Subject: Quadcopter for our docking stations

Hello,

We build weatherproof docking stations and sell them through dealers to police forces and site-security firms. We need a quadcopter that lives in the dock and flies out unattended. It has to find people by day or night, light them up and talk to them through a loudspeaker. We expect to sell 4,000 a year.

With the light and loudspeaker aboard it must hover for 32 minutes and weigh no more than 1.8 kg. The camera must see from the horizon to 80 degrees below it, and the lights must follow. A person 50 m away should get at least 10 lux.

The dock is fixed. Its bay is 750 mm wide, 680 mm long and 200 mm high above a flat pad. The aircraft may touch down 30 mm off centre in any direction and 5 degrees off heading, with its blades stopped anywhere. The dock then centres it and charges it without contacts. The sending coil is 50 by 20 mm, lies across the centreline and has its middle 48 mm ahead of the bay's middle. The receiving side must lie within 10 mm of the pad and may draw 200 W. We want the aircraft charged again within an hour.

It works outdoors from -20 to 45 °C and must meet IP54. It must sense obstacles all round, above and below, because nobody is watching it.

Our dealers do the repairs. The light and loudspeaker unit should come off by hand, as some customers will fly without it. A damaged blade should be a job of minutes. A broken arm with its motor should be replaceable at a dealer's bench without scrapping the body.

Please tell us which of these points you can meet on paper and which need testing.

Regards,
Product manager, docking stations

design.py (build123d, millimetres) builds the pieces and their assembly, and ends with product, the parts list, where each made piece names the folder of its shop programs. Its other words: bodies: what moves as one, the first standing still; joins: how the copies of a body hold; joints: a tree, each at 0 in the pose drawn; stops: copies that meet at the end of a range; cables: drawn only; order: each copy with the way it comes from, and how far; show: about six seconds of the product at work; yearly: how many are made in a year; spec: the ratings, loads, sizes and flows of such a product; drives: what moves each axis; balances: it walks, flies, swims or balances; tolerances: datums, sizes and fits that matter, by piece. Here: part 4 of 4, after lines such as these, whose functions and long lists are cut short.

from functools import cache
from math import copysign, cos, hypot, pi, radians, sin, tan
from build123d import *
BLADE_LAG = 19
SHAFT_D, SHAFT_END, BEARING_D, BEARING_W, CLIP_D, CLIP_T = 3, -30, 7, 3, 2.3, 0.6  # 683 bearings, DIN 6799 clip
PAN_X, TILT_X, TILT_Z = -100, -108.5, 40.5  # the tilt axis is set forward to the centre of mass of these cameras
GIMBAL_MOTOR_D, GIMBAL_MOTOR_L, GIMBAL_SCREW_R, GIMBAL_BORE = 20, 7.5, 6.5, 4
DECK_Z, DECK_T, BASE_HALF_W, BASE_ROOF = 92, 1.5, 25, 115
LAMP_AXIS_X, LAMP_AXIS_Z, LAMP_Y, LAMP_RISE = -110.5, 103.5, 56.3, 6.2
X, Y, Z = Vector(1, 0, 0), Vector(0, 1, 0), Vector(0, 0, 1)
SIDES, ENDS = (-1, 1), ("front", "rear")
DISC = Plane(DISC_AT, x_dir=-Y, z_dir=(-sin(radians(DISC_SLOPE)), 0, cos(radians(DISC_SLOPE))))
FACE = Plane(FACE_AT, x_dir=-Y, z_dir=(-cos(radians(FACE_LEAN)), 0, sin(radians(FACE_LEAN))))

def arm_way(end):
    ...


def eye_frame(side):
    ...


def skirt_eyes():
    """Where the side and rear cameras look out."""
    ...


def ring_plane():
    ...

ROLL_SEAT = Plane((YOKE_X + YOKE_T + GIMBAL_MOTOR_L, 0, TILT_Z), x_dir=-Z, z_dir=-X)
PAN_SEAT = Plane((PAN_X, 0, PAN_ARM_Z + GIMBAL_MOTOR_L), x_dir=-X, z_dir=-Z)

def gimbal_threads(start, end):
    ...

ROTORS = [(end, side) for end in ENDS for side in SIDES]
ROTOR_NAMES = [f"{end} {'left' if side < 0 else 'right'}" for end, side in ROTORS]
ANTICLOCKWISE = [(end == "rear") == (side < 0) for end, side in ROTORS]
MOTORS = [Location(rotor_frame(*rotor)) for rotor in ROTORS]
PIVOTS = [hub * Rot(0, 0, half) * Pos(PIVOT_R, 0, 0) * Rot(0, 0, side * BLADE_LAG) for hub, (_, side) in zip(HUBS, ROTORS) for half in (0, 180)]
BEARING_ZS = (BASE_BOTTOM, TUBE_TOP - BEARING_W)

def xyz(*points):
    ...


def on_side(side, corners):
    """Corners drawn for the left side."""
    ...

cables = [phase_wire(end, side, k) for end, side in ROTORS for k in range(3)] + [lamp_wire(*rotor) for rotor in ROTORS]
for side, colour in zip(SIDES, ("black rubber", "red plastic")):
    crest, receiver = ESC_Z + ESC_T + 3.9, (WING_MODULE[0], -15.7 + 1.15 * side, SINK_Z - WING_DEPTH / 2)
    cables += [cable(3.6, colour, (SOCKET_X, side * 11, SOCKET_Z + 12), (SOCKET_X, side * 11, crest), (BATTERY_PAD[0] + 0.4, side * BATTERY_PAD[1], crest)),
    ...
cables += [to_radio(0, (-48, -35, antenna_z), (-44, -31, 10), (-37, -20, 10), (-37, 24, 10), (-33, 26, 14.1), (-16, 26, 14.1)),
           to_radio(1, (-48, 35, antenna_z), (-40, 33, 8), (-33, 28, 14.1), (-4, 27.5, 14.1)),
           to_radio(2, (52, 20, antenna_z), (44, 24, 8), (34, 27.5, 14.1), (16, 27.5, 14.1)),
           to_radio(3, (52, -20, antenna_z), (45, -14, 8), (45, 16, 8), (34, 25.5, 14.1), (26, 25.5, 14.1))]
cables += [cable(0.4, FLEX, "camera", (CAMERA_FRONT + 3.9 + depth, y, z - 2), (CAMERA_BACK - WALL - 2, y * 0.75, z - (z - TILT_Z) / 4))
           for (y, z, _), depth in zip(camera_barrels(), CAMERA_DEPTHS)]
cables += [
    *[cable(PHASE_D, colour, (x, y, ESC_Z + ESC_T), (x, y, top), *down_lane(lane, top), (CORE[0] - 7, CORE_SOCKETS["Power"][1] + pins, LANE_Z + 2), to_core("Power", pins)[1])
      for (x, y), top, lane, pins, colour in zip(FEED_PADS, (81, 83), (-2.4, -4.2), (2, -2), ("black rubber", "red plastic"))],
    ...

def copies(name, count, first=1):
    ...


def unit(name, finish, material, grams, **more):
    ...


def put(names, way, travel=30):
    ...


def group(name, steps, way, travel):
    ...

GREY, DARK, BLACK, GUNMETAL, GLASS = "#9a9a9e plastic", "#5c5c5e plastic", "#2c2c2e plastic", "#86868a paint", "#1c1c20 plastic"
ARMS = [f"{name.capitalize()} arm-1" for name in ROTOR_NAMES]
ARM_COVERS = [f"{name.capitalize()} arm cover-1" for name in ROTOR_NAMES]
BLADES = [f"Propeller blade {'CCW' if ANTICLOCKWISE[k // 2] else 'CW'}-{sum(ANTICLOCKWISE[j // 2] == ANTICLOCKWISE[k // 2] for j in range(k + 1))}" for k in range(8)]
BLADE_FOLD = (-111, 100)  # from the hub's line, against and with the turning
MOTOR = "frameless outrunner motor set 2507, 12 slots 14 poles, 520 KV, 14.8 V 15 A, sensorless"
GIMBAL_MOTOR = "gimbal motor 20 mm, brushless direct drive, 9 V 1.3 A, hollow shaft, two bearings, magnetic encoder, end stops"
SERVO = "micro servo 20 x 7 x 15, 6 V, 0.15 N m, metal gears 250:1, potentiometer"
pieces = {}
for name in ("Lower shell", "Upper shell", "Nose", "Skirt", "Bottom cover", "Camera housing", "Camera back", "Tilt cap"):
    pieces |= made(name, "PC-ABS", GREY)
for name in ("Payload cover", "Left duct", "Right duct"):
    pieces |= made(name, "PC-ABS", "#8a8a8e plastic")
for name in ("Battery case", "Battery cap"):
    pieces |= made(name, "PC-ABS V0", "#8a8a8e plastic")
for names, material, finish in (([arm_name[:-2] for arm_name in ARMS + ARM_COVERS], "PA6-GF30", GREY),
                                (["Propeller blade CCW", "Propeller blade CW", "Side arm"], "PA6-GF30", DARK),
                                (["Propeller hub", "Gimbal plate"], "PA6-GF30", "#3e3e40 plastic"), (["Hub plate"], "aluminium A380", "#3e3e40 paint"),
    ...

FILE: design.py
# Screws into metal take thread lock, except those of the warning window, whose plastic it would crack.
for names, size in ((["Motor screw"], "ISO7380 M2.5x5"), (["Arm screw"], "ISO7380 M2.5x8"), (["Controller screw"], "ISO7045 M2x4"),
                    (["Shell screw", "Stub screw", "Nose screw", "Core screw"], "TAPPING 2.2x9.5"),
                    (["Belly screw", "Connector screw"], "TAPPING 2.2x6.5"), (["Antenna screw", "Inertial screw", "Camera screw", "Cover screw", "Tip screw"], "TAPPING 1.7x6"),
                    (["Blower screw"], "TAPPING 1.7x10"),
                    (["Plate screw", "Pan screw", "Payload board screw"], "ISO7045 M1.6x4"),
                    (["Roll screw", "Yoke screw", "Tilt screw", "Servo screw"], "ISO7045 M1.6x5"),
                    (["Bearing outer ring", "Bearing inner ring"], "BEARING 683"), (["Payload insert"], "INSERT M3x4")):
    pieces |= {name: {"bought": size} for name in names}
pieces |= {
    "Pivot screw": {"bought": "ISO7380 M2.5x12", "finish": "#48484a zinc flake"},
    "Lamp screw": {"bought": "ISO7045 M1.6x4", "finish": "stainless steel"},
    "Window screw": {"bought": "ISO7045 M1.6x10", "finish": "stainless steel"},
    "Shaft clip": {"bought": "DIN6799 2.3", "flexible": True},
    "Journal clip": {"bought": "DIN6799 6", "flexible": True},
    "Motor stator": unit(MOTOR, "copper", "copper", 20),
    "Motor rotor magnets": unit(MOTOR, "steel", "steel", 7),
    "Wave washer": unit("light wave spring 4.3 x 8, 0.1 thick, free height 1.2, 4 N", "steel", "stainless spring steel 301", 0.03, flexible=True),
    "Cell cushion": unit("insulating foam pad 1.5 mm, slit for tabs", "black rubber", "foam", 0.4),
    "Cell pad": unit("self-adhesive foam pad 30 x 36 x 1.8", "black rubber", "foam", 0.4),
    "Cell end pad": unit("self-adhesive foam pad 36 x 15.5 x 2.5", "black rubber", "foam", 0.2),
    "Connector seal": unit("self-adhesive closed-cell foam frame 26 x 11 x 1.5", "black rubber", "foam", 0.05),
    "Board cushion": unit("self-adhesive foam pad 10 x 26 x 1.5", "black rubber", "foam", 0.1),
    "Motor grommet": unit("rubber sealing grommet for a 4.5 mm hole and three 1.7 mm wires", "black rubber", "silicone", 0.04),
    "Lamp grommet": unit("rubber sleeve grommet for a 3 mm hole, bore 1.6", "black rubber", "silicone", 0.02),
    "Cable bush": unit("nylon cable bush for a 4 mm hole, bore 3.5", BLACK, "PA6", 0.01),
    "Pan boot": unit("EPDM dust boot 19 x 28.4, wall 0.4", "black rubber", "rubber EPDM", 0.2, flexible=True),
    "Inlet mesh": unit("self-adhesive water-repellent mesh 10 x 40", BLACK, "fabric", 0.05),
    "Microphone vent": unit("self-adhesive PTFE acoustic and pressure vent 5 mm", "white plastic", "fabric", 0.01),
    "Shaft spacer": unit("shim ring 3 x 4.2 x 1", "brass", "brass", 0.05),
    "Pivot sleeve": unit("stainless spacer 4 x 2.6 x 6.2", "steel", "stainless steel", 0.35),
    "Board spacer": unit("aluminium spacer 4.5 x 2.4 x 2", "aluminium", "aluminium", 0.06),
    "Navigation lamp": unit("red and green LED module 10 V 0.3 W", "white plastic", "plastic", 0.4),
    "Controller thermal pad": unit("thermal gap pad 2 mm, 3 W/mK", "#8fa6c4 plastic", "silicone", 12),
    "Processor thermal pad": unit("thermal gap pad 0.7 mm, 6 W/mK", "#8fa6c4 plastic", "silicone", 0.3),
    "Vision processor": unit("vision processor with stacked memory, BGA 15 x 15, 5 W", BLACK, "plastic", 1.2),
    "Amplifier": unit("class-D amplifier TAS5805M, TSSOP-28, 15 W", BLACK, "plastic", 0.1),
    "Amplifier thermal pad": unit("thermal gap pad 2.5 mm, 6 W/mK", "#8fa6c4 plastic", "silicone", 0.3),
    "Battery connector": unit("blade connector, 6 poles, 60 A", BLACK, "plastic", 6),
    "Battery cell": unit("lithium-ion pouch battery cell 3.69 V 7.8 Ah, 28.8 Wh", "aluminium", "aluminium", 121),
    "Battery protection board": unit("4S protection and balancing board with thermistor, fuse and blade socket, 60 A", BLACK, "plastic", 20),
    "Power button": unit("sealed push button switch 9 mm with charge lamps", DARK, "plastic", 1),
    "Service port": unit("USB-C socket module with lead", "steel", "plastic", 2),
    "RTK antenna": unit("dual-band RTK antenna with GNSS receiver, 5 V 0.8 W", "#d8c4a8 plastic", "ceramic", 22),
    "Link antenna": unit("printed antenna 2.4 and 5.8 GHz, 16 x 5, with coaxial lead", BLACK, "plastic", 0.5),
    "Inertial module": unit("damped inertial module with barometer, SPI, 3.3 V", BLACK, "plastic", 8),
    "Compass": unit("three-axis compass module, I2C, 3.3 V", BLACK, "plastic", 0.6),
    "Radio module": unit("command and video link module 2.4 and 5.8 GHz, four U.FL sockets, USB and UART, 5 V 3.5 W", "steel", "plastic", 7),
    "Beacon": unit("strobe beacon LED 5 V 1 W", "#77777a plastic", "plastic", 1),
    "Upward camera": unit("obstacle camera module 4.4 mm", GLASS, "plastic", 0.8),
    "Forward camera": unit("wide-angle obstacle camera module 13 mm", GLASS, "plastic", 2.5),
    "Obstacle camera": unit("obstacle camera module 8 mm", GLASS, "plastic", 1.2),
    "Downward camera": unit("obstacle camera module 8 mm, downward", GLASS, "plastic", 1.2),
    "Infrared ranger": unit("infrared distance sensor 8 mm", GLASS, "plastic", 1),
    "Payload port": unit("sealed upright USB-C socket, 5 A", BLACK, "plastic", 1.5),
    "Payload plug": unit("USB-C plug with face seal and lead, 5 A", BLACK, "plastic", 1.5),
    "Blower": unit("blower fan 25 x 25 x 6, 5 V 0.6 W", BLACK, "plastic", 5),
    "Charging coil": unit("potted litz coil on ferrite, 54 x 18 x 6, 200 W", "copper", "copper", 24),
    "Charging receiver": unit("wireless charging receiver module on a metal base, 17 V 10 A", "steel", "plastic", 9),
    "Gimbal damper": unit("rubber damper ball 8 mm", "black rubber", "silicone", 0.25, flexible=True),
    "Pan motor stator": unit(GIMBAL_MOTOR, DARK, "aluminium", 5, threads=gimbal_threads(0, 3)),
    "Pan motor rotor": unit(GIMBAL_MOTOR, DARK, "aluminium", 4, threads=gimbal_threads(GIMBAL_MOTOR_L, GIMBAL_MOTOR_L - 3.4)),
    "Roll motor stator": unit(GIMBAL_MOTOR, DARK, "aluminium", 5, threads=gimbal_threads(0, 3)),
    "Roll motor rotor": unit(GIMBAL_MOTOR, DARK, "aluminium", 4, threads=gimbal_threads(GIMBAL_MOTOR_L, GIMBAL_MOTOR_L - 3.4)),
    "Tilt motor stator": unit(GIMBAL_MOTOR + ", with spigot", GUNMETAL, "aluminium", 4.5, threads=gimbal_threads(0, 3)),
    "Tilt motor rotor": unit(GIMBAL_MOTOR + ", with spigot", GUNMETAL, "aluminium", 3.5),
    "Idle bearing housing": unit("flanged ball bearing unit 20 mm, hollow hub", GUNMETAL, "aluminium", 2.5, threads=gimbal_threads(0, 3)),
    "Idle bearing hub": unit("flanged ball bearing unit 20 mm, hollow hub", GUNMETAL, "aluminium", 2),
    "Wide camera": unit("48 MP wide camera module", BLACK, "plastic", 9),
    "Thermal camera": unit("640 x 512 thermal camera core", BLACK, "plastic", 24),
    "Telephoto camera": unit("12 MP telephoto camera module", BLACK, "plastic", 15),
    "Camera inertial board": unit("gimbal inertial sensor and serialiser module", "#1d5c34 plastic", "plastic", 3),
    "Trim weight": unit("tungsten balance weight 16 x 5 x 5", "steel", "tungsten", 7),
    "Wide window": unit("coated glass window 12.5 x 0.8", GLASS, "glass", 0.25),
    "Thermal window": unit("germanium window 16.5 x 0.8", GLASS, "glass", 0.9),
    "Telephoto window": unit("coated glass window 20 x 9 x 0.8", GLASS, "glass", 0.35),
    "Compression driver": unit("neodymium compression loudspeaker driver 36 mm, 8 ohm 15 W", "steel", "steel", 42),
    "Servo case": unit(SERVO, BLACK, "aluminium", 5),
    "Servo output": unit(SERVO, "steel", "steel", 0.6),
    "Pivot bush": unit("plain polymer bush 8 x 10 x 3", DARK, "acetal (POM)", 0.12),
    "Lamp LED": unit("four-die white LED 2.1 x 2.1 on a copper-core star 19 mm with thermistor, 12.6 V 1.33 A, 17 W, 1800 lm", "white plastic", "copper", 3.5),
    "Lamp lens": unit("collimator lens 20.4 mm, 13.5 degrees", "#eeeef4 plastic", "PC", 2.4),
}

bodies = {"airframe": ["Lower shell-1"]}
joins = [["Hatch-1", "Lower shell-1", "snap"], ["Pan boot-1", "Lower shell-1", "glue"], ["Inlet mesh-1", "Bottom cover-1", "glue"],
         *[[name, "Pan arm-1", "glue"] for name in copies("Cable bush", 3)], ["Cable bush-4", "Yoke-1", "glue"],
         ["Service port-1", "Inner frame-1", "glue"], ["Controller thermal pad-1", "Inner frame-1", "glue"],
         *[[name, "Heat sink-1", "glue"] for name in ("Charging receiver-1", "Radio module-1")],  # with thermal adhesive
         ["Skirt-1", "Lower shell-1", "glue"], ["Connector seal-1", "Battery connector-1", "glue"], ["Battery case-2", "Battery case-1", "weld"],
         *[["Battery cap-1", name, "weld"] for name in copies("Battery case", 2)],
         ["Battery cap-1", "Lower shell-1", "snap"], ["Battery protection board-1", "Battery case-1", "glue"],
         ["Power button-1", "Battery cap-1", "glue"], ["Cell cushion-1", "Battery protection board-1", "glue"],
         *[[name, "Battery protection board-1", "solder"] for name in copies("Battery cell", 4)],
         *[[f"Battery cell-{n}", f"Battery cell-{n + 1}", "glue"] for n in range(1, 4)],
         ["Cell pad-1", "Battery cell-1", "glue"], ["Cell pad-2", "Battery cell-4", "glue"], ["Cell end pad-1", "Battery cell-2", "glue"],
         *[[name, "Upper shell-1", "glue"] for name in ["Beacon-1", "Payload port-1", *copies("Upward camera", 2)]],
         *[[name, "Upper shell-1", "press"] for name in copies("Payload insert", 2)],
         *[[name, "Nose-1", "glue"] for name in copies("Forward camera", 2)], *[[name, "Skirt-1", "glue"] for name in copies("Obstacle camera", 6)],
         *[[name, "Bottom cover-1", "glue"] for name in ["Charging coil-1", "Compass-1", "Infrared ranger-1", *copies("Downward camera", 2), *copies("Link antenna", 4)]],
         ["Processor thermal pad-1", "Heat sink-1", "glue"], ["Vision processor-1", "Core board-1", "solder"], ["Amplifier-1", "Payload board-1", "solder"],
         ["Amplifier thermal pad-1", "Amplifier-1", "glue"],
         *[[name, other, "snap"] for name in copies("Gimbal damper", 4) for other in ("Lower shell-1", "Gimbal plate-1")],
         *[[name, "Yoke-1", "glue"] for name in copies("Tilt cap", 2)], ["Camera inertial board-1", "Camera back-1", "glue"],
         *[[name, "Telephoto camera-1", "glue"] for name in copies("Trim weight", 2)],
         *[[name + "-1", "Camera housing-1", "glue"]
           for name in ("Wide camera", "Thermal camera", "Telephoto camera", "Wide window", "Thermal window", "Telephoto window", "Tilt motor rotor",
                        "Idle bearing hub")],
         ["Left duct-1", "Right duct-1", "weld"],
         *[[half, other, "glue"] for half in ("Left duct-1", "Right duct-1") for other in ("Payload cover-1", "Horn flare-1", "Acoustic membrane-1")],
         ["Grille heat sink-1", "Payload cover-1", "glue"], ["Payload plug-1", "Payload chassis-1", "glue"], ["Compression driver-1", "Payload chassis-1", "glue"],
         ["Driver gasket-1", "Compression driver-1", "glue"], ["Horn flare-1", "Payload cover-1", "glue"], ["Microphone vent-1", "Payload cover-1", "glue"],
         ["Board cushion-1", "Payload board-1", "glue"]]
joints, stops, drives, arm_steps, propeller_steps, lamp_steps = [], [], [], [], [], []

# Rotors: the bell drives the hub through its two screws; each blade swings on a sleeve, held by a wave spring.
for k, (name, motor) in enumerate(zip(ROTOR_NAMES, MOTORS)):
    n, up, rotor = k + 1, Plane(motor).z_dir, f"{name} rotor"
    outer, inner, blades = copies("Bearing outer ring", 2, 2 * k + 1), copies("Bearing inner ring", 2, 2 * k + 1), BLADES[2 * k:2 * k + 2]
    sleeves, washers, screws, shims = (copies(piece, 2, 2 * k + 1) for piece in ("Pivot sleeve", "Wave washer", "Pivot screw", "Shaft spacer"))
    bodies[rotor] = [f"{piece}-{n}" for piece in ("Motor bell", "Motor rotor magnets", "Motor shaft", "Shaft clip", "Propeller hub",
                                                  "Hub plate")] + inner + shims + sleeves + washers + screws
    joins += [*[[race, f"Motor base-{n}", "press"] for race in outer], *[[race, f"Motor shaft-{n}", "press"] for race in inner],
              [f"Motor stator-{n}", f"Motor base-{n}", "glue"],
              [f"Motor rotor magnets-{n}", f"Motor bell-{n}", "glue"], [f"Motor shaft-{n}", f"Motor bell-{n}", "press"], [f"Shaft clip-{n}", f"Motor shaft-{n}", "snap"],
              [ARM_COVERS[k], ARMS[k], "weld"], [f"Motor grommet-{n}", f"Motor base-{n}", "press"], [f"Navigation lamp-{n}", f"Tip cover-{n}", "glue"]]
    joints.append({"name": rotor, "type": "hinge", "on": "airframe", "moves": rotor, "at": xyz(motor.position), "axis": xyz(up)})
    drives.append({"joint": rotor, "by": [f"Motor stator-{n}", f"Motor rotor magnets-{n}"], "rated": 0.09, "peak": 0.2, "speed": 45000})
    for j, blade in enumerate(blades):
        hinge, hand, lag = f"{name} blade {j + 1}", 1 if ANTICLOCKWISE[k] else -1, ROTORS[k][1] * BLADE_LAG
        bodies[hinge] = [blade]
        joints.append({"name": hinge, "type": "hinge", "on": rotor, "moves": hinge, "at": xyz(PIVOTS[2 * k + j].position), "axis": xyz(up),
                       "range": sorted(hand * angle - lag for angle in BLADE_FOLD), "holds_by": [washers[j], blade]})
    # The bare shaft is pressed into the upper bearing, which lies on the anvil, until it meets the anvil's stop; a flat punch then takes both rings of the lower one.
    # The bell follows in a guided ram, to a depth stop, while the shaft's lower end stands on the anvil: no press bears on the balls.
    arm_steps += group(f"{name} arm", [
        [f"Motor base-{n}"], put([outer[1], inner[1]], up, 10), put(f"Motor shaft-{n}", -up), put([outer[0], inner[0]], -up, 10),
        put(f"Motor grommet-{n}", -up, 10), put(f"Motor stator-{n}", up, 20), put(shims[0], up, 10),
        *group(f"{name} bell", [[f"Motor bell-{n}"], put(f"Motor rotor magnets-{n}", -up)], up, 30),
        put(shims[1], -up, 10), put(f"Shaft clip-{n}", -Plane(motor).x_dir, 20), *group(f"{name} tube", [[ARMS[k]], put(ARM_COVERS[k], -up, 20)], -up, 60),
        put(copies("Motor screw", 4, 4 * k + 1), -up, 15),
        *group(f"{name} tip", [[f"Tip cover-{n}"], put(f"Navigation lamp-{n}", up, 10)], -up, 15), put(copies("Tip screw", 2, 2 * k + 1), -up, 15)],
        on_side(ROTORS[k][1], [arm_way(ROTORS[k][0])])[0], 90)
    arm_steps.append(put([f"Arm screw-{4 * (k // 2) + k % 2 + j}" for j in (1, 3)], up))
    propeller_steps += [put(names, up, 20) for names in (f"Propeller hub-{n}", sleeves, blades, washers, f"Hub plate-{n}", screws)]

# Gimbal: three direct drives in a chain. In flight the tilt is commanded from -90 to 35.
bodies |= {"pan": ["Pan arm-1", "Pan motor rotor-1", "Roll motor stator-1", *copies("Pan screw", 3), *copies("Roll screw", 3), *copies("Cable bush", 3)],
           "roll": ["Yoke-1", "Roll motor rotor-1", "Tilt motor stator-1", "Idle bearing housing-1", *copies("Tilt cap", 2), *copies("Yoke screw", 3),
                    *copies("Tilt screw", 6), "Cable bush-4"],
           "camera": [*[name + "-1" for name in ("Camera housing", "Camera back", "Tilt motor rotor", "Idle bearing hub", "Wide camera", "Thermal camera",
                                                 "Telephoto camera", "Camera inertial board",
                                                 "Wide window", "Thermal window", "Telephoto window")], *copies("Camera screw", 3), *copies("Trim weight", 2)]}
for name, on, moves, at, axis, span in (("pan", "airframe", "pan", PAN_SEAT.origin, Z, [-27, 27]), ("roll", "pan", "roll", ROLL_SEAT.origin, X, [-45, 45]),
                                        ("tilt", "roll", "camera", (TILT_X, 0, TILT_Z), Y, [-135, 45])):
    joints.append({"name": f"gimbal {name}", "type": "hinge", "on": on, "moves": moves, "at": xyz(at), "axis": xyz(axis), "range": span})
    drives.append({"joint": f"gimbal {name}", "by": [f"{name.capitalize()} motor stator-1", f"{name.capitalize()} motor rotor-1"], "rated": 0.012,
                   "peak": 0.03, "speed": 100})

# Searchlights: a servo turns each side arm by its spline.
for n, (name, side) in enumerate(zip(("left lamp", "right lamp"), SIDES), 1):
    bodies[name] = [f"{piece}-{n}" for piece in ("Side arm", "Servo output", "Journal clip", "Lamp housing", "Lamp LED", "Lamp grommet", "Lamp lens",
                                                 "Lamp bezel")] + copies("Lamp screw", 4, 4 * n - 3)
    joins += [[f"Pivot bush-{n}", "Payload chassis-1", "press"], [f"Side arm-{n}", f"Servo output-{n}", "press"], [f"Journal clip-{n}", f"Side arm-{n}", "snap"],
              [f"Lamp grommet-{n}", f"Lamp housing-{n}", "press"], [f"Lamp LED-{n}", f"Lamp housing-{n}", "glue"],  # with thermal adhesive
              [f"Lamp lens-{n}", f"Lamp bezel-{n}", "glue"], [f"Lamp bezel-{n}", f"Lamp housing-{n}", "glue"]]
    joints.append({"name": name, "type": "hinge", "on": "airframe", "moves": name, "at": [LAMP_AXIS_X, side * BASE_HALF_W, LAMP_AXIS_Z], "axis": xyz(Y),
                   "range": [-90, 35]})
    drives.append({"joint": name, "by": [f"Servo case-{n}", f"Servo output-{n}"], "rated": 0.05, "peak": 0.15, "speed": 300})
    lamp_steps += [put(f"Pivot bush-{n}", Y * side, 10), put([f"Servo case-{n}", f"Servo output-{n}"], Z), put(copies("Servo screw", 2, 2 * n - 1), Z),
                   *group(name, [[f"Lamp housing-{n}"], put(f"Lamp grommet-{n}", -Y * side, 10), put(f"Lamp LED-{n}", -X), put(f"Side arm-{n}", -Y * side),
                                 put(copies("Lamp screw", 4, 4 * n - 3), -Y * side, 6),  # here the lead is threaded and soldered to the LED
                                 put(f"Lamp lens-{n}", -X), put(f"Lamp bezel-{n}", -X)], Y * side, 25), put(f"Journal clip-{n}", Z, 20)]

# Order of assembly
camera_steps = [["Camera housing-1"], put(["Wide camera-1", "Thermal camera-1", "Telephoto camera-1"], X, 40), put(copies("Trim weight", 2), X, 40),
                put(["Wide window-1", "Thermal window-1", "Telephoto window-1"], -X, 10),
                put(["Tilt motor stator-1", "Tilt motor rotor-1"], -Y, 10), put(["Idle bearing housing-1", "Idle bearing hub-1"], Y, 10),
                *group("camera back", [["Camera back-1"], put("Camera inertial board-1", -X, 10)], X, 15), put(copies("Camera screw", 3), X, 15)]
gimbal_steps = [["Pan arm-1"], put("Cable bush-1", Z, 10), put(copies("Cable bush", 2, 2), X, 10), put(["Pan motor stator-1", "Pan motor rotor-1"], Z, 10), put(copies("Pan screw", 3), -Z, 10),
                put(["Roll motor stator-1", "Roll motor rotor-1"], -X, 60),
                put(copies("Roll screw", 3), X, 10), *group("yoke", [["Yoke-1"], put("Cable bush-4", -X, 10)], -X, 60), put(copies("Yoke screw", 3), -X, 60),
                *group("camera", camera_steps, -X, 60),
                put(copies("Tilt screw", 3), -Y, 10), put(copies("Tilt screw", 3, 4), Y, 10), put("Tilt cap-1", -Y, 10), put("Tilt cap-2", Y, 10)]
back_steps = [["Upper shell-1"], put([*copies("Payload insert", 2), "Beacon-1"], Z, 15),
              put(["Payload port-1", "RTK antenna-1", "Inertial module-1", *copies("Upward camera", 2)], -Z, 45),
              put([*copies("Antenna screw", 3), *copies("Inertial screw", 2)], -Z, 45)]
frame_steps = [["Inner frame-1"], put("Service port-1", -Z, 10), put("Controller thermal pad-1", Z), put("Speed controller-1", Z), put(copies("Controller screw", 4), Z),
               *arm_steps]  # the motors' wires are soldered here, in the open
sink_steps = [["Heat sink-1"], put(["Charging receiver-1", "Radio module-1"], -Z, 10), put("Processor thermal pad-1", Z, 10)]
belly_steps = [["Bottom cover-1"], put("Inlet mesh-1", Z),
               put(["Charging coil-1", "Compass-1", "Infrared ranger-1", *copies("Downward camera", 2), *copies("Link antenna", 4)], Z),
               put("Blower-1", Z), put(copies("Blower screw", 2), Z)]
battery_steps = [["Battery case-1"], *group("cells", [["Battery protection board-1"], put("Cell cushion-1", X, 10),
                                                      *[put(name, X, 10) for name in copies("Battery cell", 4)],
                                                      put("Cell pad-1", -Z, 10), put("Cell pad-2", Z, 10), put("Cell end pad-1", X, 10)], Z, 40),
                 put("Battery case-2", Z), *group("battery cap", [["Battery cap-1"], put("Power button-1", X, 10)], X, 40)]
horn_steps = [["Left duct-1"], put("Right duct-1", Y), put("Acoustic membrane-1", ring_plane().z_dir, 10)]
payload_steps = [["Payload chassis-1"], put("Payload plug-1", Z), put("Warning board-1", FACE.y_dir, 20), *lamp_steps,
                 put("Compression driver-1", DISC.z_dir, 50), put("Driver gasket-1", DISC.z_dir, 10),
                 *group("payload board", [["Payload board-1"], put("Amplifier-1", Z, 10), put("Amplifier thermal pad-1", Z, 10), put("Board cushion-1", -Z, 10)], Z, 30),
                 put(copies("Payload board screw", 2), Z),
                 *group("cover", [["Payload cover-1"], put(["Grille heat sink-1", "Microphone vent-1"], -Z)], DISC.z_dir, 50),
                 put(copies("Cover screw", 3), -DISC.z_dir, 15), put("Warning window-1", FACE.z_dir, 15), put(copies("Window screw", 2), FACE.z_dir, 15),
                 *group("duct", horn_steps, DISC.z_dir, 30), put("Horn flare-1", -X, 45)]

order = [{"put": ["Lower shell-1"]}, put([*copies("Gimbal damper", 4), "Pan boot-1"], Z, 15), put("Gimbal plate-1", Z, 15), *group("gimbal", gimbal_steps, -Z, 70),
         put(copies("Plate screw", 3), Z, 10),
         *group("connector", [["Battery connector-1"], put("Connector seal-1", X, 10)], Z, 50), put(copies("Connector screw", 2), Z, 50), *group("frame", frame_steps, Z, 30),
         *group("nose", [["Nose-1"], *[put(f"Forward camera-{n}", eye_frame(side).z_dir, 15) for n, side in enumerate(SIDES, 1)]], -X, 30),
         *group("back", back_steps, Z, 40), put([*copies("Shell screw", 4), *copies("Stub screw", 4)], -Z, 50), put(copies("Nose screw", 2), -Z, 80), put("Hatch-1", -Y, 10),
         *group("core board", [["Core board-1"], put("Vision processor-1", -Z, 10)], -Z, 30),  # the hull lies on its back, and the leads are plugged in the open
         put(copies("Board spacer", 4), -Z, 10), *group("heat sink", sink_steps, -Z, 20), put(copies("Core screw", 4), -Z, 20),
         *group("skirt", [["Skirt-1"], *[put(f"Obstacle camera-{n}", -eye.z_dir, 10) for n, eye in enumerate(skirt_eyes(), 1)]], -Z, 40),
         *group("belly", belly_steps, -Z, 30), put(copies("Belly screw", 4), -Z, 40), *propeller_steps, *group("battery", battery_steps, X, 130),
         *group("payload", payload_steps, Z, 30), put(copies("Thumb screw", 2), Z, 20)]

spin = lambda turns: {f"{name} rotor": 360 * turns * (1 if anticlockwise else -1) for name, anticlockwise in zip(ROTOR_NAMES, ANTICLOCKWISE)}
aim = lambda tilt, pan=0, roll=0: {"gimbal tilt": tilt, "gimbal pan": pan, "gimbal roll": roll, "left lamp": tilt, "right lamp": tilt}

product = {
    "name": "Quadcopter drone with loudspeaker and searchlights",
    "yearly": 4000,
    "pieces": pieces, "bodies": bodies, "joins": joins, "joints": joints, "stops": stops, "drives": drives, "cables": cables, "order": order,
    "balances": True,
    "show": [{"move": spin(2), "seconds": 1, "steady": True}, {"light": True, "seconds": 0.2}, {"move": spin(6) | aim(-45, pan=22), "seconds": 1.2, "steady": True},
             {"move": spin(10) | aim(-90), "seconds": 1.2, "steady": True}, {"move": spin(14) | aim(-20, pan=-22, roll=20), "seconds": 1.2, "steady": True},
             {"move": spin(17) | aim(30, roll=-20), "seconds": 0.9, "steady": True}, {"move": spin(19) | aim(0), "seconds": 0.6, "steady": True}],
    "tolerances": {"Motor base": {"features": [{"at": [0, 0, z + BEARING_W / 2], "size": "JS6"} for z in BEARING_ZS]}},
    # For its IP54 the boards are lacquered, and the seams of hull and payload take a bead of sealant; neither is drawn
    "spec": {"grams": 1610, "volts": 14.8, "watts": 210, "run_hours": 0.49, "ip": 54, "use": "outdoor", "celsius": [-20, 45]},
}
